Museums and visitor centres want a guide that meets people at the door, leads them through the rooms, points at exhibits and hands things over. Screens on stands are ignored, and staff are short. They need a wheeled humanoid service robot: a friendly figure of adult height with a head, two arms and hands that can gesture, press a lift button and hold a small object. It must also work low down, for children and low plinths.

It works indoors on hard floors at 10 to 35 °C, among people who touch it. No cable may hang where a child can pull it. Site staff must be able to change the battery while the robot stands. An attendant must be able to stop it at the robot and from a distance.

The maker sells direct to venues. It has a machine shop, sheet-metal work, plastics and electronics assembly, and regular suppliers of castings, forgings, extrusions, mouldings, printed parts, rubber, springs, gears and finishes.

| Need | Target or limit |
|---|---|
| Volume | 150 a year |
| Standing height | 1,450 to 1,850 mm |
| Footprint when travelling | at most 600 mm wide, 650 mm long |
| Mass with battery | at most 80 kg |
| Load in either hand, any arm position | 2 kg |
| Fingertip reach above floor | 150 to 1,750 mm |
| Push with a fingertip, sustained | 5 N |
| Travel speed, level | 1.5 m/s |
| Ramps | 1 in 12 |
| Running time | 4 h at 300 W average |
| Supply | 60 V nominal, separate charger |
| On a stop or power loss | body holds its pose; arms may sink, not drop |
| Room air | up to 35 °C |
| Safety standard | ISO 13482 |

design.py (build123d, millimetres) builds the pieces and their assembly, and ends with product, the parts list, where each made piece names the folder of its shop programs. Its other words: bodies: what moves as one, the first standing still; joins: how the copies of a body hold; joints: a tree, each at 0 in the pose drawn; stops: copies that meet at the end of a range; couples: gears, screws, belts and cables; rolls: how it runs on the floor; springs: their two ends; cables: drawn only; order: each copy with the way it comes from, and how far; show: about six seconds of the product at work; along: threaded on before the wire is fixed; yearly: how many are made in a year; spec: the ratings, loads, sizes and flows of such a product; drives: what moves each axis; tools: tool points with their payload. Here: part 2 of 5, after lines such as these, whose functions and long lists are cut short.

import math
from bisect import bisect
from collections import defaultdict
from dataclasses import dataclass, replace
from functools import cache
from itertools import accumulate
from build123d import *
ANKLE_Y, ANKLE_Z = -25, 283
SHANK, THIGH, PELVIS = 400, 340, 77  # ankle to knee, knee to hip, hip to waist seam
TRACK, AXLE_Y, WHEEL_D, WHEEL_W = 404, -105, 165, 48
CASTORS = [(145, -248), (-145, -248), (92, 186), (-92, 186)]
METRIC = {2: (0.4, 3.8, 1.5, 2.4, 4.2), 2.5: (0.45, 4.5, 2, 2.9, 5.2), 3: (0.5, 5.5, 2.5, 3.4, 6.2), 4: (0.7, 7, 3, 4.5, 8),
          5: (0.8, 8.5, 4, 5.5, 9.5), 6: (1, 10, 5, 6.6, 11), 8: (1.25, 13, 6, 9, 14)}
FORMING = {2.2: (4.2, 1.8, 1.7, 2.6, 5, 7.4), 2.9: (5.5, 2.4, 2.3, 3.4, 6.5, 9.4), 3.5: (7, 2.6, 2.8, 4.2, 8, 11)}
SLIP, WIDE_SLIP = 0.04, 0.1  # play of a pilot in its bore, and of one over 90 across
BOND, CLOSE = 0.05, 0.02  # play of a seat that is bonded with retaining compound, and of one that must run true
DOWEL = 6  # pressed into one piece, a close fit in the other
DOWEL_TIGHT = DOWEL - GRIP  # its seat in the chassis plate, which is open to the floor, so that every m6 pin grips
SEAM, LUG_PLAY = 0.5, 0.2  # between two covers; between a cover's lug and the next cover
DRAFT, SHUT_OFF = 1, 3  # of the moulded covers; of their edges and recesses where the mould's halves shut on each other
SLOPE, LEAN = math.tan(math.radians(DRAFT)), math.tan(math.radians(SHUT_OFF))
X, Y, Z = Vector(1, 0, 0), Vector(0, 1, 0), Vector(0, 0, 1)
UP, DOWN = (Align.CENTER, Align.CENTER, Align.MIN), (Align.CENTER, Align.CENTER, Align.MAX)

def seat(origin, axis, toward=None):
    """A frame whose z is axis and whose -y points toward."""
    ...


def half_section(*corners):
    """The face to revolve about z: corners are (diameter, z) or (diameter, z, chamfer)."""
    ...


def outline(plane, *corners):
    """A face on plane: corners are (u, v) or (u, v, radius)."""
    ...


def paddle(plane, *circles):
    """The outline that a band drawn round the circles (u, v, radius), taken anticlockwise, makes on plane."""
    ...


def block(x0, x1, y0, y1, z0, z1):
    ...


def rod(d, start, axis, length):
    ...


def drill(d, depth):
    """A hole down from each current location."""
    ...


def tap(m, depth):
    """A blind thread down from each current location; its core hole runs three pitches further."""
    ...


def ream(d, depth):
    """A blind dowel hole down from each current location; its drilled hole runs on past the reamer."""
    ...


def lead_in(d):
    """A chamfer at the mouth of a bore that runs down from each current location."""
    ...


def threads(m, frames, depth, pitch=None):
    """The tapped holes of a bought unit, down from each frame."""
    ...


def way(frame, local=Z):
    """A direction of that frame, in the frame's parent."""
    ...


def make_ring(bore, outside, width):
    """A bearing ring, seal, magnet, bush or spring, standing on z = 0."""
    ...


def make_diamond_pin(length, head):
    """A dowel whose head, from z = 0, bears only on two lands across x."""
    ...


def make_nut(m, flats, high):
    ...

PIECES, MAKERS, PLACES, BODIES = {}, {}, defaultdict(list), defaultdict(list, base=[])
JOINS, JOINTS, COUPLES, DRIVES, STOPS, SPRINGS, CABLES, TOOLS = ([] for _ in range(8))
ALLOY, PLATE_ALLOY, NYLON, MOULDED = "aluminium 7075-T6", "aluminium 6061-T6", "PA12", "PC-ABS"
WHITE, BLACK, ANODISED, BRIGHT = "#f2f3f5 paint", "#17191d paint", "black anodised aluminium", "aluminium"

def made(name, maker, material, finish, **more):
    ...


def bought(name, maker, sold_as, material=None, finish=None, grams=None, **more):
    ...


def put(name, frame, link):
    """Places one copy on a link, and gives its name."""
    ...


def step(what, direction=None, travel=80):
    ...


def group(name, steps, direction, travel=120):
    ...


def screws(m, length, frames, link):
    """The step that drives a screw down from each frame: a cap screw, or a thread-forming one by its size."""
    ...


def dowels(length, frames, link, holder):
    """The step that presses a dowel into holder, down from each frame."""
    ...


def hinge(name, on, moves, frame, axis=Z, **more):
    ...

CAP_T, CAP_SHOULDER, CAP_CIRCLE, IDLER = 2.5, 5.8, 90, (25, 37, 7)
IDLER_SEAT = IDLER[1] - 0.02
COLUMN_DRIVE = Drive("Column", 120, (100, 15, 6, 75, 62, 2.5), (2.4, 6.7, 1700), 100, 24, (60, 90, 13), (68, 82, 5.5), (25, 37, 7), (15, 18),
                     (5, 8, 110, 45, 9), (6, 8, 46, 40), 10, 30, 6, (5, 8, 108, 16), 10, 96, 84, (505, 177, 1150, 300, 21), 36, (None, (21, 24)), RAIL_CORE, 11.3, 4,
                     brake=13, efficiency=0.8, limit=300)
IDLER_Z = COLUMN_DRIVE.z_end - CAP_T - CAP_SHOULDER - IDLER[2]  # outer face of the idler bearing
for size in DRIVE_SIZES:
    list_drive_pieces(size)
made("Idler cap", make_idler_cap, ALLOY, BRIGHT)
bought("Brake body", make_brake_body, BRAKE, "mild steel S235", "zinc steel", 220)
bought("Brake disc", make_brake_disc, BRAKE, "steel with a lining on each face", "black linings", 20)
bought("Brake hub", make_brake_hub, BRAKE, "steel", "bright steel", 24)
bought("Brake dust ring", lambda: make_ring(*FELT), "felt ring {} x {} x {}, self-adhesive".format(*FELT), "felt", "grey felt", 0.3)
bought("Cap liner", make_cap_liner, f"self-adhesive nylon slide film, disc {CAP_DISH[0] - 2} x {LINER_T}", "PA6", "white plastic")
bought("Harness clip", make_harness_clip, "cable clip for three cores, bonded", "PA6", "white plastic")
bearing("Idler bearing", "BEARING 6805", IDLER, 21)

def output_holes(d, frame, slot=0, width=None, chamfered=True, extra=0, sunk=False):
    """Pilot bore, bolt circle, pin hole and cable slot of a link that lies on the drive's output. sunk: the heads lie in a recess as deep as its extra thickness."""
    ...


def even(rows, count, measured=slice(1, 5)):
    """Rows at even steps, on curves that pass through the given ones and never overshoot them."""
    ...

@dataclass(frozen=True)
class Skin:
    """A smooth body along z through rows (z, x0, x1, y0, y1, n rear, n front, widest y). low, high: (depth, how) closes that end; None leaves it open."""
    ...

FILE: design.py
@dataclass(frozen=True)
class Hull:
    """A smooth body along x through stations (x, y, z, y, z, ...). The points run from the front over the top; open ones are closed by a line."""
    stations: tuple
    wall: float
    closed: bool = False
    count: int = 25

    @cache
    def body(self, depth=0):
        rows, wires = [[Vector(x, y, z) for y, z in zip(flat[::2], flat[1::2])] for x, *flat in even(self.stations, self.count, slice(1, None))], []
        for k, points in enumerate(rows):
            before, after = (points[-1:] + points[:-1], points[1:] + points[:1]) if self.closed else (points[:1] + points[:-1], points[1:] + points[-1:])
            inward = [(b - a).cross(v - u).normalized() for a, b, u, v in zip(before, after, rows[max(k - 1, 0)], rows[min(k + 1, len(rows) - 1)])]
            if end := {0: X, len(rows) - 1: -X}.get(k):  # the wall is mitred to the flat ends
                inward = [(n + end) / (1 + n.dot(end)) for n in inward]
            points = [p + n * depth * self.wall for p, n in zip(points, inward)]
            curve = Edge.make_spline(points, periodic=self.closed, parameters=list(range(len(points) + self.closed)))
            wires.append(Wire([curve] if self.closed else [curve, Edge.make_line(points[-1], points[0])]))
        return Solid.make_loft(wires)


@cache
def shell(skin):
    return skin.body() - skin.body(1)


def both_sides(stations):
    return tuple((-s[0], *s[1:]) for s in stations[:0:-1]) + stations


def teardrop(x, knee, tip, hip, front, rear):
    """A station of the thigh's side: radius at the knee, reach below it, radius at the hip, and depth half way up."""
    q = math.sqrt(0.5)
    return (x, -knee, 0, (front - knee) / 2 - 2, 75, front, 170, (front - hip) / 2 - 1, 265, -hip, THIGH, -q * hip, THIGH + q * hip, 0, THIGH + hip, q * hip, THIGH + q * hip,
            hip, THIGH, (rear + hip) / 2 - 1, 265, rear, 170, (rear + knee) / 2 - 2, 75, knee, 0, q * knee, -q * tip, 0, -tip, -q * knee, -q * tip)


LOBE_RIM = (236, -200, 30, -213, 100, -213, 146, -202, 180, -185, 203, -165, 220, -142, 232, -116, 238, -85, 238, -48, 222, -16, 190, -1, 148, 1, 103, -8, 30)
lobe_end = lambda x, share: (x, *(v if v == 30 else middle + (v - middle) * share for v, middle in zip(LOBE_RIM[1:], (-106, 100) * 14)))
# Its lower sides run out straight to the edge, so that the covers leave their moulds
BASE_SKIN = Hull(both_sides((
    (0, -307, 30, -303, 100, -290, 150, -245, 177, -180, 188, -122, 197, -101, 235, -89, 306, -25, 347, 48, 314, 120, 228, 205, 172, 266, 122, 282, 30),
    (45, -305, 30, -301, 100, -288, 151, -243, 178, -180, 190, -126, 203, -104, 243, -90, 308, -25, 347, 48, 314, 118, 228, 200, 171, 259, 121, 274, 30),
    (90, -299, 30, -295, 100, -282, 153, -240, 182, -188, 203, -148, 231, -120, 270, -89, 314, -28, 339, 40, 308, 105, 228, 178, 169, 228, 117, 240, 30),
    (135, -288, 30, -284, 100, -271, 155, -236, 188, -198, 214, -165, 242, -133, 272, -95, 299, -43, 311, 22, 285, 78, 225, 125, 165, 158, 112, 164, 30),
    (172, -268, 30, -264, 100, -254, 155, -229, 191, -200, 217, -172, 240, -143, 260, -108, 277, -60, 284, -2, 263, 45, 213, 77, 160, 94, 108, 99, 30),
    (214, -230, 30, -227, 100, -223, 149, -210, 185, -190, 211, -168, 229, -143, 242, -114, 251, -79, 253, -36, 236, 2, 199, 23, 153, 30, 104, 33, 30),
    LOBE_RIM, lobe_end(247, 0.89), lobe_end(255, 0.71), lobe_end(259.5, 0.45))), 3, count=65)
SHANK_SKIN = Skin(((-68, -40, 40, -68, 68, 7, 7), (6, -40, 40, -68, 68, 7, 7), (42, -39, 39, -60, 56, 6, 6), (80, -37, 37, -51, 38, 4, 4.5), (130, -38, 38, -47, 43, 3.2, 4),
                   (190, -41, 41, -47, 62, 2.6, 4), (240, -41, 41, -49, 69, 2.6, 4), (290, -41, 41, -53, 61, 3, 4), (330, -40, 40, -58, 51, 4.5, 5),
                   (362, -40, 40, -65, 59, 6, 6), (394, -40, 40, -68, 68, 7, 7), (468, -40, 40, -68, 68, 7, 7)), 2.2, (68, "x"), (68, "x"))
THIGH_SKIN = Hull((teardrop(42, 68, 72, 70, -68, 52), teardrop(56, 62, 71, 70, -68, 49), teardrop(70, 47, 68, 67, -63, 44),
                   teardrop(79, 33, 55, 56, -50, 29), teardrop(84, 14, 30, 34, -26, 8)), 2.4, closed=True, count=11)
PELVIS_SKIN = Skin(((-68, -40, 40, -68, 68, 7, 7), (6, -40, 40, -68, 68, 7, 7), (40, -40.5, 40.5, -67, 62, 7, 7), (76.5, -41, 41, -64, 56, 7, 7)), 2.2, (68, "x"))
CHEST_SKIN = Skin(((0.5, -61, 61, -64, 56, 2.8, 2.8), (60, -61, 61, -62, 54, 2.8, 2.8), (110, -66, 66, -66, 58, 2.8, 2.7), (150, -80, 80, -72, 66, 2.8, 2.6),
                   (190, -99, 99, -76, 76, 3, 2.6, 4), (228, -110, 110, -74, 80, 3.2, 2.7, 8), (262, -112, 112, -62, 76, 3.2, 2.9, 10), (283, -110, 110, -45, 67, 3.2, 3, 10),
                   (295, -98, 98, -36, 62, 2.8, 2.8, 11), (305, -64, 64, -31, 59, 2.3, 2.3, 13), (318, -44, 44, -28, 56, 2, 2, 14)), 2)
NECK_SKIN = Skin(((-19.5, -42, 42, -42, 42, 2, 2), (0, -37, 37, -37, 37, 2, 2), (22, -37, 37, -36, 37, 2, 2), (50, -40, 40, -38, 40, 2, 2), (93, -40, 40, -38, 40, 2, 2)), 1.8, None, (40, "dome"))
HEAD_SKIN = Skin(((-58, -40, 40, -61, 37, 2.2, 2, 18), (-18, -50, 50, -70, 52, 2.2, 2, 18), (4, -56, 56, -75, 60, 2.2, 2, 18), (22, -61, 61, -79, 67, 2.2, 2, 17), (36, -65, 65, -88, 73, 2.2, 2.3, 14),
                  (70, -71, 71, -94, 83, 2.2, 2.4, 8), (103, -73, 73, -97, 87, 2.2, 2.4, 5), (114, -70, 70, -89, 86, 2.2, 2.3, 5), (126, -66, 66, -80, 83, 2.2, 2.2, 6),
                  (166, -63, 63, -74, 80, 2.1, 2.1, 6)), 2, None, (34, "dome"))
# Arm skins: +x is the outer side
SHOULDER_SKIN = Skin(((-62, -36, 36, -36, 36.5, 2.2, 2.1), (-44, -37, 37, -38, 40, 4, 2.2), (-26, -38.5, 38.5, -40.5, 40.8, 6, 2.5), (-3, -40, 40, -43, 41.8, 7, 2.8),
                      (40, -40, 40, -43, 41.8, 7, 2.8)), 1.6, None, (40, "y"))
UPPER_ARM_SKIN = Skin(((-273, -30, 38, -33, 33, 3.5, 3.5), (-237, -30, 38, -33, 33, 3.5, 3.5), (-205, -27, 37.5, -28, 31, 3.1, 3.1), (-175, -27, 36, -27, 29, 2.7, 2.7),
                       (-140, -31, 35.5, -31, 31.5, 2.3, 2.3), (-100, -34.5, 36, -34, 34.5, 2.1, 2.1), (-62.5, -36, 36, -36, 36.5, 2.1, 2.1)), 1.6, (33, "x"))
COWL_SKIN = Skin(((-51.8, -35, 35, -38, 37, 3, 4.5), (-36, -37, 37, -39, 38.5, 3.2, 4.5), (-19, -38.6, 38.6, -40, 40, 3.4, 4.5)), 1.6)  # along the pitch axis; +x is down
ELBOW_SKIN = Skin(((-72, -31, 31, -29, 32, 2.2, 2), (-54, -34, 32, -28, 33, 2.8, 2.6), (-33, -38.3, 34, -29.8, 34, 5.6, 6.5), (-3, -38.7, 38, -35, 35, 7, 7),
                   (35, -38.7, 38, -35, 35, 7, 7)), 1.6, None, (35, "x"))
FOREARM_SKIN = Skin(((-180.5, -27.5, 27.5, -29, 31, 7, 3), (-150, -27.5, 27.5, -29, 31, 7, 3), (-118, -28.5, 28.5, -29, 31.5, 3.6, 2.3),
                     (-88, -30, 30, -29, 32, 2.5, 2), (-72.5, -31, 31, -29, 32, 2.2, 2)), 1.6, (27.5, "y"))
WRIST_SKIN = Skin(((-81.5, -30.9, 30.5, -27.5, 27.5, 7, 7), (-52, -30.9, 30.5, -29, 27.5, 7, 7), (-40, -31, 30, -31.5, 27.5, 7, 7), (-24, -31, 28, -32, 28, 6, 6.5),
                   (-3, -26, 26, -32, 29, 3, 3.5), (26, -26, 26, -32, 29, 3, 3.5)), 1.6, (27.5, "x"), (26, "y"))
HAND_SKIN = Skin(((-108, -28, 15, -44, 44, 5, 5), (-88, -30, 17, -44.5, 44.5, 5, 5), (-62, -29, 23, -43, 41, 3.6, 4.4), (-42, -26, 29, -38, 35, 3, 3.4),
                  (-24, -27, 32, -31, 30, 3, 3), (-3, -29, 32, -27, 27, 3.5, 3.5), (27, -29, 32, -27, 27, 3.5, 3.5)), 1.6, None, (27, "x"))


# ---------------------------------------------------------------- How covers are cut from a skin and fixed
@dataclass(frozen=True)
class Fix:
    """A cover screw. at: on the face of the frame that looks toward its head; floor: the cover under the head; grip: the frame that it passes."""
    m: float
    length: float
    at: tuple
    axis: tuple
    floor: float = 0
    grip: float = 0

    sizes = property(lambda f: FORMING[f.m][3:] if f.m in FORMING else (METRIC[f.m][3], METRIC[f.m][4], METRIC[f.m][4] + 2.8))

    def frame(self, above=0, s=1):
        (x, y, z), (u, v, w) = self.at, self.axis
        return seat((x, s * y, z), (u, s * v, w)) * Pos(0, 0, above)


def fix_holes(*fixes):
    """In the frame: a clearance hole for a screw that forms its thread in a cover, a thread for a cap screw."""
    for f in fixes:
        with Locations(f.frame()):
            drill(f.sizes[0], f.grip) if f.m in FORMING else drill(f.m, f.grip) if f.grip else tap(f.m, f.length - f.floor + 1)


def fix_screws(fixes, frame, link, s=1):
    return screws(fixes[0].m, fixes[0].length, [frame * f.frame(f.floor, s) for f in fixes], link)


def cover(skin, keep, wells=(), posts=(), pads=(), cuts=(), recesses=(), pins=(), lugs=()):
    """The skin's wall inside keep. Wells take screw heads, posts their threads; pads fill the room behind the wall; cuts go through, recesses in from outside, pins from inside;
    lugs reach across the seam, behind the next cover's wall."""
    inside = skin.body(0.5)
    with BuildPart() as piece:
        add(shell(skin) & keep)
        for pad in pads:
            add(inside & (pad & keep))
        for lug in lugs:
            add(inside & (lug & keep))
            add(skin.body(1 + LUG_PLAY / skin.wall) & lug)
        for f in wells:
            add(inside & rod(f.sizes[2], f.at, f.axis, 400))
        for f in posts:
            add(inside & rod(f.sizes[2], f.frame(-f.grip).position, -Vector(f.axis), 400))
        for cut in (*cuts, *recesses, *pins):
            add(cut, mode=Mode.SUBTRACT)
        for f in wells:
            add([rod(f.sizes[0], f.at, f.axis, f.floor + 1), rod(f.sizes[1], f.frame(f.floor).position, f.axis, 400)], mode=Mode.SUBTRACT)
        for f in posts:
            add(rod(FORMING[f.m][2], f.frame(-f.grip).position, -Vector(f.axis), f.length - f.floor - f.grip + 0.8), mode=Mode.SUBTRACT)
    return max(piece.part.solids(), key=lambda solid: solid.volume)


def beyond(point, normal, reach=700):
    """All that lies past a split, leaving half a seam."""
    return Solid.make_box(2 * reach, 2 * reach, reach, Plane(seat(point, normal) * Pos(-reach, -reach, SEAM / 2)))


def grown(corners, by):
    """The corners of an outline that lies that much further out."""
    spots = [Vector(c[0], c[1]) for c in corners]
    sense = math.copysign(1, sum(a.cross(b).Z for a, b in zip(spots, spots[1:] + spots[:1])))
    for k, corner in enumerate(corners):
        before, after = ((b - a).normalized().cross(Z) * sense for a, b in ((spots[k - 1], spots[k]), (spots[k], spots[(k + 1) % len(spots)])))
        spot = spots[k] + (before + after) * (by / (1 + before.dot(after)))
        yield (spot.X, spot.Y, *(r + by * math.copysign(1, sense * before.cross(after).Z) for r in corner[2:]))


def prism(plane, corners, start, end, grow=0):
    """A body through corners on plane, from start to end along its normal; grow widens it."""
    return Solid.extrude(outline(plane.offset(start), *(grown(corners, grow) if grow else corners)), plane.z_dir * (end - start))


def funnel(corners, low, high, draft=DRAFT):
    """A body through corners at the height low, which widens upward by the draft."""
    return Solid.extrude_taper(outline(Plane.XY.offset(low), *corners), Z * (high - low), -draft)


def cone(d, start, high):
    """A round body that widens upward by the draft."""
    return Solid.make_cone(d / 2, d / 2 + high * SLOPE, high, Plane(start))


def symmetric(*corners):
    """The corners of one half, and those of its mirror image."""
    return (*corners, *((-c[0], *c[1:]) for c in corners[::-1] if c[0]))


def mirrored(shape, plane=Plane.XZ):
    with BuildPart() as twin:
        add(mirror(shape, plane, mode=Mode.PRIVATE))
    return twin.part


FRONT, SIDE = Plane.XZ, Plane.YZ  # FRONT: corners are (x, z), its normal is -y; SIDE: corners are (y, z), its normal is +x


# ---------------------------------------------------------------- Base
DECK_Z, DECK_T, SKIRT_Z, LOBE_Z = 75, 12, 70, 50  # underside and thickness of the chassis plate; lower edges of the covers
DECK = DECK_Z + DECK_T
COLUMN_OUT = 56  # x of the output faces of ankle, knee and hip
COLUMN_FOOT, COLUMN_IDLER = COLUMN_OUT + COLUMN_DRIVE.z_foot, COLUMN_OUT + IDLER_Z + IDLER[2]
CHEEK_T, PEDESTAL_T, PEDESTAL_WEB, PEDESTAL_SCREWS, PEDESTAL_DOWELS = 10, 22, 4, (-75, -25, 25), (-58, 8)
# The plate's edge runs about 1 mm inside the bands' skirts, and takes the knocks that they get
CHASSIS = symmetric((0, -299.5), (30, -299.5, 450), (90, -292.5, 400), (140, -280, 100), (178, -256, 100), (226, -209, 4), (226, -192, 2), (176, -192, 3), (176, -128, 3), (100, -128, 6),
                    (100, -82, 6), (176, -82, 3), (176, -18, 3), (226, -18, 2), (226, 6.5, 4), (184, 67, 600), (92, 233, 150), (60, 261.5, 50), (22, 275.5, 100), (0, 275.5))
GUIDE_X, GUIDE_SPAN, GUIDE_D, BRIDGE_T, WHEEL_TRAVEL = 157, 72, 16, 6, 10
BUSHING, SPRING_SEAT, STOP_SLEEVE_D = (28, 70), (17, 30, 3), 20  # the linear bearing: outside, length; the washer on it: bore, outside, thickness
CARRIER, CARRIER_FLOOR, CARRIER_SADDLE = (36, 48, 18), 3, 30  # thickness, height of its two towers and their half width; what is left under a bearing; height between the towers
SPRING = (2.4, 28, 44, 8, 75)  # wire, outside, fitted length, active coils, free length
CLIP_Y, CLIP_REACH, WHEEL_CABLE = 16, 12, 5  # the clip of a wheel's cable: its screw on the bridge, and from there to the cable
EAR_Z, AXLE_D = DECK + WHEEL_TRAVEL, 16
SPRING_Z = EAR_Z + CARRIER_FLOOR + BUSHING[1] + SPRING_SEAT[2]
GUIDE_TOP = SPRING_Z + SPRING[2]
CASTOR_D, CASTOR_W, CASTOR_TRAIL = 66, 54, 16
# The battery slides out at the back: its front flange lies under a keeper, and two screws hold the rear one
BATTERY, BATTERY_EARS = (98, 370, 92, -15), 60  # width, length, height, y of its middle; pitch of the holes in its flanges
BATTERY_PLUG, FLANGE = (40, 14, 20, 150), (12, 3)  # width, depth, height, z of its middle; reach and thickness of a unit's flanges
BATTERY_REAR, KEEPER_Y = BATTERY[3] + BATTERY[1] / 2, BATTERY[3] - BATTERY[1] / 2 - FLANGE[0] - 0.5
KEEPER, KEEPER_SCREWS = (76, 12, 8, 9), (-25, 25)  # width, depth of the foot, reach of the lip, height
# Units that stand on the chassis: width, length, height, x, y
UNITS = {"Wheel driver": (62, 96, 28, -118, 0), "Converter": (62, 74, 30, -95, -172), "Contactor": (36, 40, 48, 104, -4), "Safety relay": (36, 60, 40, -76, 110),
         "Braking resistor": (48, 74, 24, 82, -163)}
SECOND_CONTACTOR = 38  # beside the first
UNIT_PLACES = [(unit, x + u, y) for unit, (*_, x, y) in UNITS.items() for u in ((0, SECOND_CONTACTOR) if unit == "Contactor" else (0,))]
STANDOFF, WIDE_BOARD_T = 10, 1.6
POWER_BOARD = (66, 100, 85, 96, STANDOFF)  # width, length, x, y, stand-off; its fuses lie under the tail cover
# Plugs and fuse holders on the power board, from its middle
PLUGS = {"plus": (-18, -40), "minus": (-6, -40), "coil": (12, -43), "standing": (1, -30), "column": (-18, -14), "column signals": (14, -21), "lidar": (25, -12), "sonar": (25, -4),
         "resistor": (4, 12), "wheels": (-18, 38), "converter": (-1, 40), "wheel signals": (15, 41), "relay": (15, 31),
         "precharge": (11, -7), "key": (26, 4), "relay contacts": (25, 12)}
PLUG_HIGH, FUSES = 11, {"column": (-18, -27), "wheels": (-18, 27), "standing": (20, -31), "resistor": (4, 21)}
LIDAR_AT, LIDAR_D, LIDAR_Z = (112, -238), 42, 136  # it rises through the hood on the left only
PUCK_AT, PUCK_D, PUCK_Z = (-181, -211), 24, 192  # radio stop aerial, on the right band only
PANEL_Y, PANEL_W, PANEL_H, PANEL_T, PANEL_FOOT = 238, 76, 52, 2, 22
PANEL_SCREWS, PANEL_UNITS, PANEL_HOLE = ((-12.5, -15), (12.5, -15)), {"Power button": (25, 29), "Charging socket": (-25, 29), "Brake release switch": (0, 29)}, 16.2
# The black apron hangs between the front castors, with two round sonars in it
APRON_Y, APRON_W, APRON_H, APRON_NECK, APRON_R, SONARS = -285, 160, 53, 6, 8, ((-40, 30), (40, 30))
APRON_SEAT, SONAR_LEAD = Pos(0, APRON_Y, DECK_Z) * Rot(180, 0, 0), (80, -246)
SLOT = (45.5, -118, 48, 180)  # half width, front, rear, at this height
# The tray under the shank: underside, thickness, front, rear, height of the back; front and height of its sides
WELL_Z, WELL_T, WELL_FRONT, WELL_REAR, WELL_BACK, WELL_SIDE = 182, 2, -126, 50, 108, (-106, 24)
HOOD_Z, TAIL_Z, CROWN_Y = 88, DECK, -40  # lower edges of hood and tail; where they end at the slot
HOOD_VENT = (124, -277.5, 1.5, 134)  # a small upright slot at each front corner: x, its back, half width, its floor
HOOD_EDGE = symmetric((0, HOOD_Z), (88, HOOD_Z, 120), (150, 122, 60), (170, 170, 28), (38, 318), (0, 318))
TAIL_EDGE = symmetric((0, TAIL_Z), (118, TAIL_Z, 30), (138, 170, 40), (38, 318), (0, 318))
LOBE_EDGE = ((82, 380), (86, 345), (165, 255, 300), (208, 185, 150), (208 + 165 * LEAN, 20), (300, 20), (300, 380))  # its foot leans for the band's mould to shut on
# Hood and bands stand on pillars (x, y, height) that cut their thread in a boss; a lobe has two tabs (x, y) under the chassis, and a band has one at each end.
# The tail cover is the service hatch: its pillars stay on the chassis, and its two screws come out from above.
HOOD_PILLARS, TAIL_PILLARS = [(s * x, y, high) for s in (-1, 1) for x, y, high in ((60, -271, 65), (62, -222, 85))], [(s * 88, 158, 85) for s in (-1, 1)]
band_pillars = lambda s: [(s * 171, -235, 85), (s * 148, 84, 95)]
PILLARS = HOOD_PILLARS + band_pillars(1) + band_pillars(-1)
STUD, BOSS_D, HATCH_FLOOR, TAB_T, LOBE_TABS = (3.5, 7), 7, 2.5, 3, ((219, -201), (219.5, -9.5))
BAND_TABS, TAB_REACH = (((42, -299), (62, -297)), ((8, 277), (24, 275))), 14  # the ends of each one's root on the skirt; how far it stands in from there
BAND_SCREWS = [((x0 + x1) / 2, (y0 + y1) / 2 - math.copysign(7.5, y0)) for (x0, y0), (x1, y1) in BAND_TABS]
# A band's length scatters by 1.2 as it shrinks: its front screw sets it, and the rear one stands in a slot. Its pillars' holes are ISO 273 coarse.
BAND_FLOAT, BAND_PILLAR_HOLE = 1.25, 4.8
LAND, LAND_X, LAND_Y = 0.9, 85, -103  # the blunt edge of band and lobe where their seam runs aslant through the wall, from that x and y on
ANKLE_RELIEF = (1.2, 54, 12)  # under the left band's crown: gap over the ankle drive, x to which it holds, length of its run-out
EDGE_BREAK = 0.3  # of the chassis plate's outline and holes, on both faces
fork_face = lambda s: COLUMN_OUT if s > 0 else COLUMN_IDLER
well_fix = lambda s: tuple(Fix(3.5, 9.5, (fork_face(s) + s * PEDESTAL_WEB, ANKLE_Y + y, 196), (s, 0, 0), 0, PEDESTAL_WEB) for y in (-16, 16))
ANKLE_SEAT = seat((COLUMN_OUT, ANKLE_Y, ANKLE_Z), X, -Z)


def ears(length, width=0):
    return [(x, s * (length + FLANGE[0]) / 2) for s in (-1, 1) for x in sorted({-width / 2, width / 2})]


def unit_screws(unit, x, y):
    return [(x + u, y + v) for u, v in ears(UNITS[unit][1])]


def battery_screws():
    return [(u, BATTERY[3] + v) for u, v in ears(BATTERY[1], BATTERY_EARS) if v > 0]


def keeper_screws():
    return [(x, KEEPER_Y - KEEPER[1] / 2) for x in KEEPER_SCREWS]


def chassis_threads():
    """Size and place of each tapped hole in the chassis plate."""
    fours = [p for place in UNIT_PLACES for p in unit_screws(*place)] + [(s * x, y) for s in (-1, 1) for x, y in (*LOBE_TABS, *BAND_SCREWS)] + [p[:2] for p in TAIL_PILLARS]
    fours += [(LIDAR_AT[0] + u, LIDAR_AT[1] + v) for u, v in LIDAR_FEET] + [p for x, y in PANEL_SCREWS for p in ((x, PANEL_Y + y), (x, APRON_Y - y))]
    return [(m, p) for m, spots in ((3, board_posts()), (4, fours), (5, battery_screws() + keeper_screws()), (10, CASTORS)) for p in spots]


def board_posts():
    w, length, x, y, _ = POWER_BOARD
    return [(x + i * (w / 2 - 4.5), y + j * (length / 2 - 4.5)) for i in (-1, 1) for j in (-1, 1)]


LIDAR_FEET = ((0, -30), (0, 30))
pedestal_x = lambda s: fork_face(s) + s * PEDESTAL_T / 2
guides = lambda s: [(s * GUIDE_X, AXLE_Y + k * GUIDE_SPAN / 2) for k in (-1, 1)]


def make_chassis_plate():
    with BuildPart() as plate:
        extrude(outline(Plane.XY.offset(DECK_Z), *CHASSIS), DECK_T, dir=Z)
        for m, spot in chassis_threads():
            with Locations((*spot, DECK)):
                drill(m, DECK_T)
        for s in (-1, 1):
            with Locations(*[(pedestal_x(s), y, DECK) for y in PEDESTAL_SCREWS]):
                drill(METRIC[8][3], DECK_T)
            with Locations(*[(pedestal_x(s), y, DECK) for y in PEDESTAL_DOWELS]):
                drill(DOWEL_TIGHT, DECK_T)
            with Locations(*[(*g, DECK) for g in guides(s)]):
                drill(METRIC[8][3], DECK_T)
            with Locations(*[(x, y, DECK) for x, y, _ in band_pillars(s)]):
                drill(BAND_PILLAR_HOLE, DECK_T)
        with Locations(*[(x, y, DECK) for x, y, _ in HOOD_PILLARS]):
            drill(METRIC[4][3], DECK_T)
        with Locations((*SONAR_LEAD, DECK)):
            drill(14, DECK_T)
    return plate.part


def idler_seat(frame, thick):
    """The seat of an idler bearing, opposite that drive's output."""
    with Locations(frame * Pos(0, 0, IDLER_Z + IDLER[2])):
        drill(IDLER_SEAT, IDLER[2])
        drill(IDLER[1] - 3, thick)
        lead_in(IDLER_SEAT)


def make_pedestal(s):
    face = fork_face(s)
    with BuildPart() as pedestal:
        extrude(paddle(SIDE.offset(face), (-84, DECK + 4, 4), (34, DECK + 4, 4), (ANKLE_Y, ANKLE_Z, 40)), PEDESTAL_T, dir=s * X)
        add(block(face + s * CHEEK_T, face + s * 40, -100, 100, ANKLE_Z - 50, 400), mode=Mode.SUBTRACT)
        add(prism(SIDE, ((-76, DECK + 26, 9), (26, DECK + 26, 9), (9, ANKLE_Z - 40), (-59, ANKLE_Z - 40)), face + s * CHEEK_T, face + s * 40), mode=Mode.SUBTRACT)
        add(prism(SIDE, ((-66, DECK + 36, 9), (16, DECK + 36, 9), (3, ANKLE_Z - 72, 9), (-53, ANKLE_Z - 72, 9)), face + s * PEDESTAL_WEB, face + s * 40), mode=Mode.SUBTRACT)
        output_holes(COLUMN_DRIVE, ANKLE_SEAT, 48) if s > 0 else idler_seat(ANKLE_SEAT, CHEEK_T)
        with Locations(*[seat((pedestal_x(s), y, DECK), -Z) for y in PEDESTAL_SCREWS]):
            tap(8, 16)
        with Locations(*[seat((pedestal_x(s), y, DECK), -Z) for y in PEDESTAL_DOWELS]):
            ream(DOWEL + CLOSE, 10)
        fix_holes(*well_fix(s))
    return pedestal.part


def make_wheel_carrier():
    """Built for the left wheel, about the axle; its outer face is x = 0."""
    (thick, high, tower), low = CARRIER, EAR_Z - WHEEL_D / 2
    top, saddle, inner, half = low + high, low + CARRIER_SADDLE, GUIDE_SPAN / 2 - tower, GUIDE_SPAN / 2 + tower
    with BuildPart() as carrier:
        add(prism(SIDE, symmetric((0, saddle), (inner, saddle, 5.5), (inner, top), (half, top), (half, low), (16, low, 5.5), (16, -17, 8), (0, -17)), -thick, 0))
        with Locations(seat((0, 0, 0), X)):
            drill(AXLE_D + 0.5, thick)
        with Locations(*[(-thick / 2, y, top) for y in (-GUIDE_SPAN / 2, GUIDE_SPAN / 2)]):
            drill(GUIDE_D + 2, high)
            drill(BUSHING[0] + CLOSE, high - CARRIER_FLOOR)
            lead_in(BUSHING[0] + CLOSE)
        with Locations((-thick / 2, 0, saddle)):  # a screw on the axle's flat backs up its nut against the motor's torque
            drill(6, saddle)
            drill(METRIC[6][4], 11)
    return carrier.part


def guide_ends():
    return [seat((0, 0, 0), -Z), Pos(0, 0, GUIDE_TOP - DECK)]


def make_guide_shaft():
    length = GUIDE_TOP - DECK
    with BuildPart() as shaft:
        revolve(half_section((0, 0), (GUIDE_D, 0, 0.5), (GUIDE_D, length, 0.5), (0, length)), Axis.Z)
        with Locations(*guide_ends()):
            tap(8, 16)
    return shaft.part


def make_spring_bridge():
    with BuildPart() as bridge:
        with BuildSketch():
            SlotCenterToCenter(GUIDE_SPAN, 32, rotation=90)
            with Locations((0, -GUIDE_SPAN / 2), (0, GUIDE_SPAN / 2)):
                Circle(METRIC[8][3] / 2, mode=Mode.SUBTRACT)
        extrude(amount=BRIDGE_T)
        with Locations((0, CLIP_Y, BRIDGE_T)):
            drill(4, BRIDGE_T)
    return bridge.part


def make_cable_clip():
    """Its screw stands on z; the cable runs along y, on the side of -x."""
    middle = (-CLIP_REACH, -4.5, WHEEL_CABLE / 2 + 1.5)
    with BuildPart() as clip:
        add([block(-CLIP_REACH, 5, -4.5, 4.5, 0, 2), rod(WHEEL_CABLE + 3, middle, Y, 9)])
        add([rod(WHEEL_CABLE, middle, Y, 9), rod(METRIC[4][3], (0, 0, 0), Z, 2)], mode=Mode.SUBTRACT)
    return clip.part


def make_hub_motor_axle():
    """z points outward; z = 0 is the shoulder that bears on the carrier."""
    with BuildPart() as axle:
        revolve(half_section((0, -46), (AXLE_D, -46, 1), (AXLE_D, 0), (22, 0), (22, 10), (104, 10), (104, 42), (0, 42)), Axis.Z)
        add(block(-8, 8, AXLE_D / 2 - 0.5, 10, -28, -8), mode=Mode.SUBTRACT)
    return axle.part


def make_hub_motor_wheel():
    with BuildPart() as wheel:
        revolve(half_section((22.2, 3), (120, 3), (WHEEL_D, 3, 7), (WHEEL_D, 3 + WHEEL_W, 7), (120, 3 + WHEEL_W), (114, WHEEL_W), (0, WHEEL_W), (0, 43), (105, 43), (105, 9), (22.2, 9)), Axis.Z)
    return wheel.part


def make_castor_stem():
    with BuildPart() as stem:
        revolve(half_section((0, DECK_T), (10, DECK_T, 1), (10, 0), (17, 0), (17, -3), (8, -3), (8, -30), (0, -30)), Axis.Z)
    return stem.part


def make_castor_body():
    axle = CASTOR_D / 2 - DECK_Z
    with BuildPart() as body:
        extrude(paddle(SIDE.offset(-8), (0, -12.2, 9), (CASTOR_TRAIL, axle, 24)), 16, dir=X)
        add(rod(16, (0, 0, -3.2), -Z, 30))
        add([rod(8.2, (0, 0, 0), -Z, 30.2), rod(8.2, (-9, CASTOR_TRAIL, axle), X, 18)], mode=Mode.SUBTRACT)
    return body.part


def make_castor_wheels():
    half = CASTOR_W / 2
    side = ((0, half), (16, half), (20, half - 2), (50, half - 2), (54, half), (CASTOR_D, half, 2.5), (CASTOR_D, 8.5, 2), (8, 8.5))
    with BuildPart() as wheels:
        revolve(half_section(*side, *((c[0], -c[1], *c[2:]) for c in side[::-1])), Axis.Z)
    return wheels.part


def make_unit(width, length, high, ear_pitch=0, hole=4.5):
    """A battery, driver, converter or relay: a case with a flange at each end."""
    with BuildPart() as unit:
        Box(width, length, high, align=UP)
        fillet(unit.edges().filter_by(Axis.Y).group_by(Axis.Z)[-1], 3)
        Box(ear_pitch + 16, length + 2 * FLANGE[0], FLANGE[1], align=UP)
        with Locations(*[(x, y, FLANGE[1]) for x, y in ears(length, ear_pitch)]):
            drill(hole, FLANGE[1])
    return unit.part


def make_battery():
    """All its leads end in one keyed plug on its rear face."""
    width, deep, high, z = BATTERY_PLUG
    with BuildPart() as battery:
        add(make_unit(*BATTERY[:3], BATTERY_EARS, METRIC[5][3]))
        with Locations((0, (BATTERY[1] + deep) / 2, z - DECK)):
            Box(width, deep, high)
    return battery.part


def make_battery_keeper():
    """Stands on z = 0; its lip reaches along +y over the battery's flange."""
    width, foot, lip, high = KEEPER
    with BuildPart() as keeper:
        add(prism(Plane.XY, symmetric((0, -foot), (width / 2, -foot, 3), (width / 2, lip, 3), (0, lip)), 0, high))
        add(block(-width, width, 0, lip, 0, FLANGE[1] + 0.3), mode=Mode.SUBTRACT)
        with Locations(*[(x, y - KEEPER_Y, high) for x, y in keeper_screws()]):
            drill(METRIC[5][3], high)
    return keeper.part


def make_power_board():
    w, length, x, y, _ = POWER_BOARD
    with BuildPart() as board:
        Box(w, length, WIDE_BOARD_T, align=UP)
        with Locations(*[(u - x, v - y, WIDE_BOARD_T) for u, v in board_posts()]):
            drill(3.2, WIDE_BOARD_T)
        with Locations(*[(*p, WIDE_BOARD_T) for p in FUSES.values()]):  # the fuse holders' pegs
            drill(2.4, WIDE_BOARD_T)
    return board.part


def make_standoff(flats, high, m, deep, stud):
    """Its thread opens at z = high; the stud (diameter, length) points down from z = 0."""
    with BuildPart() as standoff:
        with BuildSketch():
            RegularPolygon(flats / 2, 6, major_radius=False)
        extrude(amount=high)
        with Locations((0, 0, high)):
            drill(m, deep)
        Cylinder(stud[0] / 2, stud[1], align=DOWN)
    return standoff.part


def make_lidar_stand():
    high = LIDAR_Z - DECK
    with BuildPart() as stand:
        extrude(paddle(Plane.XY, (*LIDAR_FEET[0], 6), (0, 0, 14), (*LIDAR_FEET[1], 6)), 5, dir=Z)
        revolve(half_section((0, 0), (26, 0), (26, high - 16), (46, high - 4), (46, high), (0, high)), Axis.Z)
        add([rod(21, (0, 0, 0), Z, high), rod(8, (0, 0, 16), X, 20)], mode=Mode.SUBTRACT)
        with Locations(*[(*p, 5) for p in LIDAR_FEET]):
            drill(METRIC[4][3], 5)
        with Locations(*[seat((x, 0, high - 3), -Z) for x in (-18, 18)]):
            drill(METRIC[3][3], 3)
            Cylinder(METRIC[3][4] / 2, 16, align=UP, mode=Mode.SUBTRACT)
    return stand.part

def make_lidar():
    with BuildPart() as lidar:
        revolve(half_section((0, 0), (50, 0), (50, 22, 2), (LIDAR_D, 22), (LIDAR_D, 51, 4), (0, 51)), Axis.Z)
        with Locations((0, 0, 52)):
            Sphere(15)
        with Locations(*[seat((x, 0, 0), -Z) for x in (-18, 18)]):
            drill(3, 7)
    return lidar.part


def make_aerial():
    with BuildPart() as puck:
        revolve(half_section((0, 12), (PUCK_D, 12, 3), (PUCK_D, 0), (0, 0)), Axis.Z)
    return puck.part


def make_angle_panel(high, holes, wings=None):
    """Stands on z = 0, its face on y = 0. wings: an outline that widens the face above the bend."""
    with BuildPart() as panel:
        add(prism(SIDE, ((-PANEL_FOOT, 0), (0, 0, 2 * PANEL_T), (0, high), (-PANEL_T, high), (-PANEL_T, PANEL_T, PANEL_T), (-PANEL_FOOT, PANEL_T)), -PANEL_W / 2, PANEL_W / 2))
        if wings:
            add(prism(FRONT, wings, 0, PANEL_T))
        with Locations(*[(*p, PANEL_T) for p in PANEL_SCREWS]):
            drill(METRIC[4][3], PANEL_T)
        with Locations(*[seat((x, 0, z), Y) for x, z in holes]):
            drill(PANEL_HOLE, PANEL_T)
    return panel.part


def make_switch_panel():
    return make_angle_panel(PANEL_H, PANEL_UNITS.values())


def make_front_apron():
    return make_angle_panel(APRON_H, SONARS, symmetric((0, APRON_NECK), (APRON_W / 2, APRON_NECK, APRON_R), (APRON_W / 2, APRON_H, APRON_R), (0, APRON_H)))


def make_panel_unit(head, high, bore=0):
    """A switch, socket or sonar with an M16 barrel; the panel's face is z = 0."""
    with BuildPart() as unit:
        revolve(half_section((bore, high), (head, high, 0.6), (head, 0), (16, 0), (16, -12), (14, -12), (14, -24), (0, -24), *([(0, -6), (bore, -6)] if bore else [])), Axis.Z)
    return unit.part


def make_ankle_well():
    """The black tray under the shank; its sides lie against the pedestals."""
    t, low, left, right, (side_y, side_h) = WELL_T, WELL_Z, COLUMN_OUT, COLUMN_IDLER, WELL_SIDE
    with BuildPart() as well:
        add(prism(FRONT, ((right, low + side_h), (right, low, 2 * t), (left, low, 2 * t), (left, low + side_h), (left - t, low + side_h), (left - t, low + t, t), (right + t, low + t, t),
                          (right + t, low + side_h)), 4 * t - WELL_REAR, -side_y))
        add(prism(SIDE, ((WELL_FRONT, low), (WELL_REAR, low, 2 * t), (WELL_REAR, low + WELL_BACK), (WELL_REAR - t, low + WELL_BACK), (WELL_REAR - t, low + t, t), (WELL_FRONT, low + t)),
                  right + 3 * t, left - 3 * t))
        for f in well_fix(1) + well_fix(-1):
            with Locations(f.frame(-f.grip)):
                drill(FORMING[f.m][2], t)
    return well.part


def ankle_slot():
    half, front, rear, low = SLOT
    return funnel(symmetric((0, front), (half, front, 4), (half, rear, 4), (0, rear)), low, 400)


def bosses(pillars):
    tips = [(x, y, DECK + high) for x, y, high in pillars]
    return {"pads": [cone(BOSS_D, tip, 40) for tip in tips], "pins": [rod(FORMING[STUD[0]][2], tip, Z, STUD[1] + 1) for tip in tips]}


def hood_features():
    x, y, half, low = HOOD_VENT
    vents = [funnel(((u - half, y - 20), (u + half, y - 20), (u + half, y, half - 0.1), (u - half, y, half - 0.1)), low, low + 40) for u in (-x, x)]
    return {"keep": prism(FRONT, HOOD_EDGE, -CROWN_Y + SEAM, 400), "cuts": [ankle_slot(), cone(LIDAR_D + 0.8, (*LIDAR_AT, LIDAR_Z), 100), *vents], **bosses(HOOD_PILLARS)}


def tail_features():
    window = funnel(symmetric((0, PANEL_Y + 3), (36, PANEL_Y + 3, 3), (36, 320), (0, 320)), DECK + 16, 200)
    vents = [funnel(symmetric((0, y), (30, y, 1.5), (30, y + 4, 1.5), (0, y + 4)), 170, 260) for y in range(132, 181, 12)]
    tips, well = [Vector(x, y, DECK + high) for x, y, high in TAIL_PILLARS], METRIC[4][4] + 0.5
    return {"keep": prism(FRONT, TAIL_EDGE, -400, -CROWN_Y), "cuts": [ankle_slot(), window, *vents], "pads": [cone(well + 2 * HATCH_FLOOR - 1, tip, 40) for tip in tips],
            "recesses": [cone(well, tip + Z * HATCH_FLOOR, 60) for tip in tips], "pins": [rod(METRIC[4][3], tip - Z * 0.5, Z, HATCH_FLOOR + 1) for tip in tips]}


def band_tab(ends, grow, past):
    """A tab's outline, that much wider, and reaching that far past its root into the skirt."""
    (x0, y0), (x1, y1) = ends
    out, back = math.copysign(past, y0), math.copysign(TAB_REACH + grow, y0)
    return (x0 - grow, y0 + out), (x1 + grow, y1 + out), (x1 + grow, y1 - back), (x0 - grow, y0 - back)


def seam_line(depth, grow, shift):
    """Points of the side view in which the lobe's seam, shifted along x, meets the skin: over the crest and down the rear."""
    lobe = BASE_SKIN.body(depth) & Pos(shift, 0, 0) * prism(FRONT, LOBE_EDGE, -400, 400, grow)
    rim = lobe.faces().filter_by(GeomType.BSPLINE).sort_by(SortBy.AREA)[-1].outer_wire().positions([k / 300 for k in range(300)])
    points = [Vector(LAND_X, p.Y, p.Z) for p in rim if p.X < LOBE_RIM[0] and p.Y > LAND_Y and p.Z > LOBE_Z - 10]
    return sorted(points, key=lambda p: math.atan2(p.Y - AXLE_Y, p.Z))


def land_cut(line, *corners):
    """A body along x, between that line and the corners (y, z) which lead back to its start."""
    back = Wire.make_polygon([line[-1], *(Vector(LAND_X, *c) for c in corners), line[0]], close=False)
    return Solid.extrude(Face(Wire([Edge.make_spline(line), *back.edges()])), X * (LOBE_RIM[0] - LAND_X))


@cache
def band_land():
    """Takes the feather off the band's inner edge; below its widest place it runs on with the draft."""
    line = seam_line(1, SEAM, -LAND)
    widest = max(line, key=lambda p: p.Y)
    return land_cut(line[:line.index(widest) + 1], (widest.Y + (widest.Z - LOBE_Z) * SLOPE, LOBE_Z), (AXLE_Y - 10, LOBE_Z))


def lobe_land():
    """Takes the feather off the lobe's outer edge."""
    line = seam_line(0, 0, LAND)
    return land_cut(line, (100, line[-1].Z), (100, 400), (line[0].Y, 400))


def ankle_relief():
    """Room for the ankle drive's nose and screw heads, which turn under the left band; the wall thickens again at one in three."""
    gap, x, run_out = ANKLE_RELIEF
    d, start, end = COLUMN_DRIVE.od + 2 * gap, SLOT[0] - COLUMN_OUT, x - COLUMN_OUT
    with BuildPart(mode=Mode.PRIVATE) as relief:
        revolve(half_section((0, start), (d, start), (d, end), (d - 2 * run_out / 3, end + run_out), (0, end + run_out)), Axis.Z)
    return ANKLE_SEAT * relief.part - ankle_slot()


def band_features(s):
    """Laid out on the left; the right one, its mirror image, has a cup for the aerial. Its tabs lie under hood and tail, where the mould reaches them from above."""
    keep = prism(FRONT, ((SEAM / 2, SKIRT_Z), (280, SKIRT_Z), (280, 370), (SEAM / 2 + (370 - SKIRT_Z) * SLOPE, 370)), -390, 390) - prism(FRONT, LOBE_EDGE, -400, 400, SEAM)
    keep = keep - prism(FRONT, HOOD_EDGE, -CROWN_Y + 1, 400, SEAM) - prism(FRONT, TAIL_EDGE, -400, -CROWN_Y - 1, SEAM)
    features, (x, y) = {"keep": keep, "cuts": [ankle_slot()], **bosses(band_pillars(1))}, PUCK_AT
    features["pads"] += [funnel(band_tab(ends, 0, 8), DECK_Z - TAB_T, DECK) for ends in BAND_TABS]
    features["recesses"] = [funnel(band_tab(ends, 0.5, 0), DECK_Z, 200, SHUT_OFF) for ends in BAND_TABS]
    front, (u, v) = BAND_SCREWS
    slot = paddle(Plane.XY.offset(DECK_Z), *((u, v + k * BAND_FLOAT, METRIC[4][3] / 2) for k in (-1, 1)))
    features["pins"] += [rod(METRIC[4][3], (*front, DECK_Z), -Z, TAB_T + 1), Solid.extrude(slot, -Z * (TAB_T + 1)), band_land()]
    if s > 0:
        features["pins"].append(ankle_relief())
    else:
        features["pads"].append(cone(PUCK_D + 5, (-x, y, PUCK_Z - 2.5), 60))
        features["pins"].append(rod(6, (-x, y, PUCK_Z - 3), Z, 3.5))
        features["recesses"].append(cone(PUCK_D + 0.6, (-x, y, PUCK_Z), 60))
    return features


def lobe_features():
    """Its lower edge slopes for the mould to shut on, and the tabs by the draft; a tab's slot is open toward the chassis."""
    keep = prism(FRONT, LOBE_EDGE, -400, 400) & prism(FRONT, ((0, LOBE_Z + 260 * LEAN), (400, LOBE_Z - 140 * LEAN), (400, 400), (0, 400)), -390, 390)
    keep += block(250, 262, AXLE_Y - 4, AXLE_Y + 4, LOBE_Z, LOBE_Z + 1)  # a level pad, on which the gate is cut off
    tab, half = ((200, DECK_Z - TAB_T), (260, DECK_Z - TAB_T - 60 * SLOPE), (260, DECK_Z), (200, DECK_Z)), METRIC[4][3] / 2
    fans = [((200, y - 30 * sense), (260, y - 30 * sense), (260, y + 10 * sense), (200, y + 7 * sense)) for (_, y), sense in zip(LOBE_TABS, (1, -1))]
    slots = [((200, y - half - 0.4), (x + half, y - half, 2), (x + half, y + half, 2), (200, y + half + 0.4)) for x, y in LOBE_TABS]
    return {"keep": keep, "cuts": [lobe_land()], "pads": [prism(FRONT, tab, -300, 300) & prism(Plane.XY, fan, 0, 100) for fan in fans],
            "pins": [prism(Plane.XY, slot, DECK_Z - 6, DECK_Z + 1) for slot in slots]}


def make_hood():
    return cover(BASE_SKIN, **hood_features())


def make_tail_cover():
    return cover(BASE_SKIN, **tail_features())


def make_band(s):
    band = cover(BASE_SKIN, **band_features(s))
    return band if s > 0 else mirrored(band, SIDE)


def make_lobe():
    return cover(BASE_SKIN, **lobe_features())


STEEL, HOME = "mild steel S235", Pos(0, 0, 0)
made("Chassis plate", make_chassis_plate, STEEL, "black powder coat")
made("Left pedestal", lambda: make_pedestal(1), ALLOY, ANODISED)
made("Right pedestal", lambda: make_pedestal(-1), ALLOY, ANODISED)
made("Wheel carrier", make_wheel_carrier, PLATE_ALLOY, BRIGHT)
made("Spring bridge", make_spring_bridge, STEEL, "black powder coat")
made("Wheel spring", lambda: make_ring(SPRING[1] - 2 * SPRING[0], *SPRING[1:3]), "spring steel", "spring steel")
made("Power board", make_power_board, "FR4", "green")
made("Lidar stand", make_lidar_stand, NYLON, "grey plastic")
made("Switch panel", make_switch_panel, "aluminium 5052-H32", ANODISED)
made("Front apron", make_front_apron, "aluminium 5052-H32", "black powder coat")
made("Battery keeper", make_battery_keeper, PLATE_ALLOY, BRIGHT)
made("Ankle well", make_ankle_well, "aluminium 5052-H32", "black powder coat")
made("Hood", make_hood, MOULDED, WHITE)
made("Tail cover", make_tail_cover, MOULDED, WHITE)
made("Left band", lambda: make_band(1), MOULDED, BLACK)
made("Right band", lambda: make_band(-1), MOULDED, BLACK)
made("Left lobe", make_lobe, MOULDED, WHITE)
made("Right lobe", lambda: mirrored(MAKERS["Left lobe"](), SIDE), MOULDED, WHITE)
male = lambda m, pitch, start, end: [{"male": True, "d": m, "pitch": pitch, "from": [0, 0, start], "to": [0, 0, end]}]
HUB_MOTOR, CASTOR = "hub servo motor wheel 165 x 48, 60 V 250 W, 7 N m, with encoder and parking brake", "twin-wheel castor 66, M10 x 12, 50 kg"
bought("Hub motor axle", make_hub_motor_axle, HUB_MOTOR, "steel and copper", "steel", 1600, threads=male(AXLE_D, 1.5, -30, -46))
bought("Hub motor wheel", make_hub_motor_wheel, HUB_MOTOR, "aluminium with magnets and a solid rubber tyre", "black rubber", 1400)
bought("Thin nut M16", lambda: make_nut(16, 24, 8), "ISO4035 M16x1.5")
bought("Panel nut", lambda: make_nut(16, 19, 3), "panel nut M16 x 1", "brass", "nickel", 2.5, threads=threads(16, [Pos(0, 0, 3)], 3, 1))
bought("Guide shaft", make_guide_shaft, f"hardened and ground shaft {GUIDE_D} g6 x {GUIDE_TOP - DECK}, tapped M8 at both ends", "hardened shaft steel", "ground steel", 190, threads=threads(8, guide_ends(), 16))
bought("Guide bearing", lambda: make_ring(GUIDE_D + SLIP, *BUSHING), "linear ball bearing LM16LUU, 16 x 28 x 70, sealed", "bearing steel", "ground steel", 135)
bought("Diamond pin", lambda: make_diamond_pin(20, 8.5), f"diamond locating pin {DOWEL} g6 x 20, with a {DOWEL} m6 shank to press in", "hardened tool steel", "ground steel", 4)
bought("Spring seat", lambda: make_ring(*SPRING_SEAT), "plain washer ISO 7089, 17 x 30 x 3", "steel", "zinc steel", 11)
bought("Stop sleeve", lambda: make_ring(GUIDE_D + 2 * BOND, STOP_SLEEVE_D, SPRING[2] - WHEEL_TRAVEL), f"spacer sleeve {GUIDE_D} x {STOP_SLEEVE_D} x {SPRING[2] - WHEEL_TRAVEL}", "PA6", "white plastic")
bought("Cable clip", make_cable_clip, "P-clip 5, screw M4", "PA6", "black plastic")
bought("Castor stem", make_castor_stem, CASTOR, "zinc steel", "zinc steel", 25, threads=male(10, 1.5, 0, DECK_T))
bought("Castor body", make_castor_body, CASTOR, "PA6", "black plastic", 40)
bought("Castor wheels", make_castor_wheels, CASTOR, "polyurethane on PA6", "#d5d8e0 plastic", 120)
bought("Battery", make_battery, "protected lithium-ion battery 16S4P, 60 V 22 Ah: management board with charge control, deep discharge and short circuit cut-off, thermistors, 60 A fuse, "
       "auxiliary outlet with a 10 A fuse, which keeps a reserve of 5 % and is live on the charger", "cells in a steel case", "blue paint", 7200)
for unit, sold_as, grams in (("Wheel driver", "dual servo driver for hub motors, 60 V 15 A, CAN; brake outputs with a 24 V inlet of their own and a release input", 300), ("Converter", "DC converter 60 V to 24 V 4 A and 12 V 4 A, current-limited", 330),
                             ("Contactor", "DC contactor 80 V 100 A with a mirror contact, coil 24 V", 170), ("Braking resistor", "chassis braking resistor 10 ohm 150 W with thermal cut-out", 180),
                             ("Safety relay", "two-channel safety relay, 24 V: cross-fault and contactor monitoring, delayed outputs, force-guided 6 A contacts for brakes and timed precharge, radio stop receiver, CAN status", 130)):
    bought(unit, lambda unit=unit: make_unit(*UNITS[unit][:3]), sold_as, "electronics in a case", "dark grey paint", grams)
bought("Standoff", lambda: make_standoff(5.5, STANDOFF, 3, 6, (3, 6)), "hexagon standoff M3 x 10, male-female", "brass", "brass", 2.2, threads=male(3, 0.5, 0, -6) + threads(3, [Pos(0, 0, STANDOFF)], 6))
for high in sorted({high for *_, high in PILLARS}):
    bought(f"Pillar {high}", lambda high=high: make_standoff(7, high, 4, 10, STUD), f"hexagon standoff M4 x {high}, with a thread-forming stud for plastics", "aluminium", "aluminium",
           round(0.11 * high), threads=male(STUD[0], -1.3, 0, -STUD[1]) + threads(4, [Pos(0, 0, high)], 10))
bought("Hatch pillar", lambda: make_standoff(7, TAIL_PILLARS[0][2], 4, 10, (4, 8)), f"hexagon standoff M4 x {TAIL_PILLARS[0][2]}, male-female", "aluminium", "aluminium", 9,
       threads=male(4, 0.7, 0, -8) + threads(4, [Pos(0, 0, TAIL_PILLARS[0][2])], 10))
bought("Sonar", lambda: make_panel_unit(19, 1.5), "ultrasonic range sensor, M16 barrel, 12 V, CAN", "aluminium", "#6d727b paint", 14, threads=male(16, 1, 0, -12))
bought("Lidar", make_lidar, "dome lidar 50 x 67 with inertial sensor, 12 V 6 W", "aluminium and glass", "#1a2030 plastic", 190, threads=threads(3, [seat((x, 0, 0), -Z) for x in (-18, 18)], 7))
bought("Stop aerial", make_aerial, "self-adhesive puck aerial 24", "ABS", "black plastic", 9)
bought("Power button", lambda: make_panel_unit(19, 2), "panel push button 16 mm, momentary, lit 24 V", "stainless steel", "stainless steel", 16, threads=male(16, 1, 0, -12))
bought("Brake release switch", lambda: make_panel_unit(19, 4), "key switch 16 mm, three positions, spring return from the left, 24 V 3 A", "zinc", "nickel", 20, threads=male(16, 1, 0, -12))
bought("Charging socket", lambda: make_panel_unit(19, 5, 12), "circular socket 16 mm, 3 pins, keyed, 67 V 10 A", "zinc", "nickel", 14, threads=male(16, 1, 0, -12))


def wheel_station(s, side):
    """A hub motor on its sprung carrier."""
    slider, wheel = f"{side} wheel carrier", f"{side} wheel"
    at = Pos(s * (TRACK - WHEEL_W - 6) / 2, AXLE_Y, WHEEL_D / 2) * Rot(0, 0, 90 - 90 * s)
    shaft, clip = at * seat((0, 0, 0), X, -Z), Pos(s * GUIDE_X, AXLE_Y + CLIP_Y, GUIDE_TOP + BRIDGE_T) * Rot(0, 0, 90 - 90 * s)
    carrier, axle, tyre = put("Wheel carrier", at, slider), put("Hub motor axle", shaft, slider), put("Hub motor wheel", shaft, wheel)
    on_guides = lambda piece, z, link: [put(piece, Pos(*g, z), link) for g in guides(s)]
    bearings, seats = on_guides("Guide bearing", EAR_Z + CARRIER_FLOOR, slider), on_guides("Spring seat", SPRING_Z - SPRING_SEAT[2], slider)
    posts, sleeves, springs = on_guides("Guide shaft", DECK, "base"), on_guides("Stop sleeve", SPRING_Z + WHEEL_TRAVEL, "base"), on_guides("Wheel spring", SPRING_Z, "base")
    JOINS.extend([*([bearing, carrier, "glue"] for bearing in bearings), *([sleeve, post, "glue"] for sleeve, post in zip(sleeves, posts))])
    JOINTS.append({"name": f"{side} suspension", "type": "slide", "on": "base", "moves": slider, "at": [*guides(s)[0], EAR_Z], "axis": [0, 0, 1], "range": [-WHEEL_TRAVEL, WHEEL_TRAVEL]})
    STOPS.extend({"joint": f"{side} suspension", "at": at, "between": pair} for at, pair in ((-WHEEL_TRAVEL, [carrier, "Chassis plate-1"]), (WHEEL_TRAVEL, [seats[0], sleeves[0]])))
    SPRINGS.extend({"copy": spring, "from": ["base", [*g, GUIDE_TOP]], "to": [slider, [*g, SPRING_Z]]} for spring, g in zip(springs, guides(s)))
    hinge(wheel, slider, wheel, shaft, s * Z)
    DRIVES.append({"joint": wheel, "by": [axle, tyre], "rated": 7, "peak": 20, "speed": 1200, "brake": True})
    bench = [step(carrier), step(bearings, Z, 50), step([axle, tyre], s * X, 60), step(put("Thin nut M16", shaft * Pos(0, 0, -44), slider), -s * X, 15),
             screws(6, 30, [at * Pos(-CARRIER[0] / 2, 0, AXLE_D / 2 + 29.5)], slider)]
    return [*group(slider, bench, Z), step(posts, Z, 100), screws(8, 25, [seat((*g, DECK_Z), -Z) for g in guides(s)], "base"), step(seats, Z), step(sleeves, Z), step(springs, Z),
            step(put("Spring bridge", Pos(s * GUIDE_X, AXLE_Y, GUIDE_TOP), "base"), Z), screws(8, 20, [Pos(*g, GUIDE_TOP + BRIDGE_T) for g in guides(s)], "base"),
            step(put("Cable clip", clip, "base"), Z, 20), screws(4, 8, [clip * Pos(0, 0, 2)], "base")]


def castor(k, spot):
    at, swivel, wheels = Pos(*spot, DECK_Z), f"castor {k} swivel", f"castor {k} wheels"
    axle = at * seat((0, CASTOR_TRAIL, CASTOR_D / 2 - DECK_Z), X)
    hinge(swivel, "base", swivel, at)
    hinge(wheels, swivel, wheels, axle)
    return step([put("Castor stem", at, "base"), put("Castor body", at, swivel), put("Castor wheels", axle, wheels)], -Z, 30)


def chassis():
    """The chassis with its driven wheels and the left pedestal."""
    steps = [step(put("Chassis plate", HOME, "base"))] + wheel_station(1, "left") + wheel_station(-1, "right")
    return steps + [step(put("Left pedestal", HOME, "base"), Z), *pedestal_fixings(1), step(put("Ankle well", HOME, "base"), -X), fix_screws(well_fix(1), HOME, "base")]


def pedestal_fixings(s):
    """A dowel and a diamond pin, its lands across the line between the two, set each pedestal, and with it the idler bearing in line with the drive."""
    from_below = lambda spots, sunk=0: [seat((pedestal_x(s), y, DECK_Z + sunk), -Z) for y in spots]
    front, rear = from_below(PEDESTAL_DOWELS, 0.5)
    diamond = put("Diamond pin", rear * Pos(0, 0, -20), "base")
    JOINS.append([diamond, "Chassis plate-1", "press"])
    return [dowels(20, [front], "base", "Chassis plate-1"), step(diamond, -Z, 22), screws(8, 25, from_below(PEDESTAL_SCREWS), "base")]


def angle_panel(name, frame, units):
    """A bent panel with its units, built on the bench and screwed to the chassis."""
    bench = [step(put(name, frame, "base"))]
    for unit, (u, z) in units:
        face = frame * seat((u, 0, z), Y)
        bench += [step(put(unit, face, "base"), way(face), 30), step(put("Panel nut", face * Pos(0, 0, -PANEL_T - 3), "base"), -way(face), 23)]
    return [*group(name.lower(), bench, way(frame), 80), screws(4, 8, [frame * Pos(*p, PANEL_T) for p in PANEL_SCREWS], "base")]


def base_electrics():
    steps = [step(put("Battery keeper", Pos(0, KEEPER_Y, DECK), "base"), Z, 30), screws(5, 16, [Pos(*p, DECK + KEEPER[3]) for p in keeper_screws()], "base")]
    for place in UNIT_PLACES:
        steps += [step(put(place[0], Pos(*place[1:], DECK), "base"), Z, 60), screws(4, 8, [Pos(*p, DECK + FLANGE[1]) for p in unit_screws(*place)], "base")]
    *_, x, y, high = POWER_BOARD
    steps += [step([put("Standoff", Pos(*p, DECK), "base") for p in board_posts()], Z, 20), step(put("Power board", Pos(x, y, DECK + high), "base"), Z, 60),
              screws(3, 6, [Pos(*p, DECK + high + WIDE_BOARD_T) for p in board_posts()], "base")]
    lidar = Pos(*LIDAR_AT, LIDAR_Z)
    steps += group("lidar", [step(put("Lidar stand", Pos(*LIDAR_AT, DECK), "base")), step(put("Lidar", lidar, "base"), Z),
                             screws(3, 8, [lidar * seat((u, 0, -3), -Z) for u in (-18, 18)], "base") | {"travel": 50}], Z)
    return steps + [screws(4, 10, [Pos(LIDAR_AT[0] + u, LIDAR_AT[1] + v, DECK + 5) for u, v in LIDAR_FEET], "base"), *angle_panel("Front apron", APRON_SEAT, [("Sonar", at) for at in SONARS])]


def battery_bay():
    """Last of the base, and first to come off again with the robot standing: battery, switch panel, tail cover."""
    tips = [Pos(x, y, DECK + high + HATCH_FLOOR) for x, y, high in TAIL_PILLARS]
    return [step([put("Hatch pillar", Pos(x, y, DECK), "base") for x, y, _ in TAIL_PILLARS], Z, 20),
            step(put("Battery", Pos(0, BATTERY[3], DECK), "base"), Y, 520), screws(5, 12, [Pos(*p, DECK + FLANGE[1]) for p in battery_screws()], "base"),
            *angle_panel("Switch panel", Pos(0, PANEL_Y, DECK), PANEL_UNITS.items()), step(put("Tail cover", HOME, "base"), Y, 300), screws(4, 10, tips, "base")]


def base_covers():
    def on_pillars(name, pillars, *path):
        studs = [put(f"Pillar {high}", seat((x, y, DECK + high), -Z), "base") for x, y, high in pillars]
        return [{"group": name.lower(), "steps": [step(put(name, HOME, "base")), step(studs, -Z, 20)]}, {"put": [f"@{name.lower()}"], "path": list(path)}]

    aerial = put("Stop aerial", Pos(*PUCK_AT, PUCK_Z), "base")
    JOINS.append([aerial, "Right band-1", "glue"])
    return [*on_pillars("Hood", HOOD_PILLARS, [0, 0, 40], [0, -400, 0]),
            *on_pillars("Left band", band_pillars(1), [300, 0, 0]), *on_pillars("Right band", band_pillars(-1), [-300, 0, 0]), step(aerial, Z, 30),
            screws(4, 20, [seat((x, y, DECK_Z), -Z) for x, y, _ in PILLARS], "base"),
            screws(4, 12, [seat((s * x, y, DECK_Z - TAB_T), -Z) for s in (-1, 1) for x, y in BAND_SCREWS], "base"), *[castor(k, spot) for k, spot in enumerate(CASTORS, 1)],
            step(put("Left lobe", HOME, "base"), X, 200), step(put("Right lobe", HOME, "base"), -X, 200),
            screws(4, 12, [seat((s * x, y, DECK_Z - TAB_T - 0.4), -Z) for s in (-1, 1) for x, y in LOBE_TABS], "base")]


def plug(name, rise=0):
    """Where a cable enters that plug of the power board, or a point above it."""
    *_, x, y, high = POWER_BOARD
    return x + PLUGS[name][0], y + PLUGS[name][1], rise or DECK + high + PLUG_HIGH


def terminal(unit, u, v, rise=0):
    *_, high, x, y = UNITS[unit]
    return x + u, y + v, rise or DECK + high
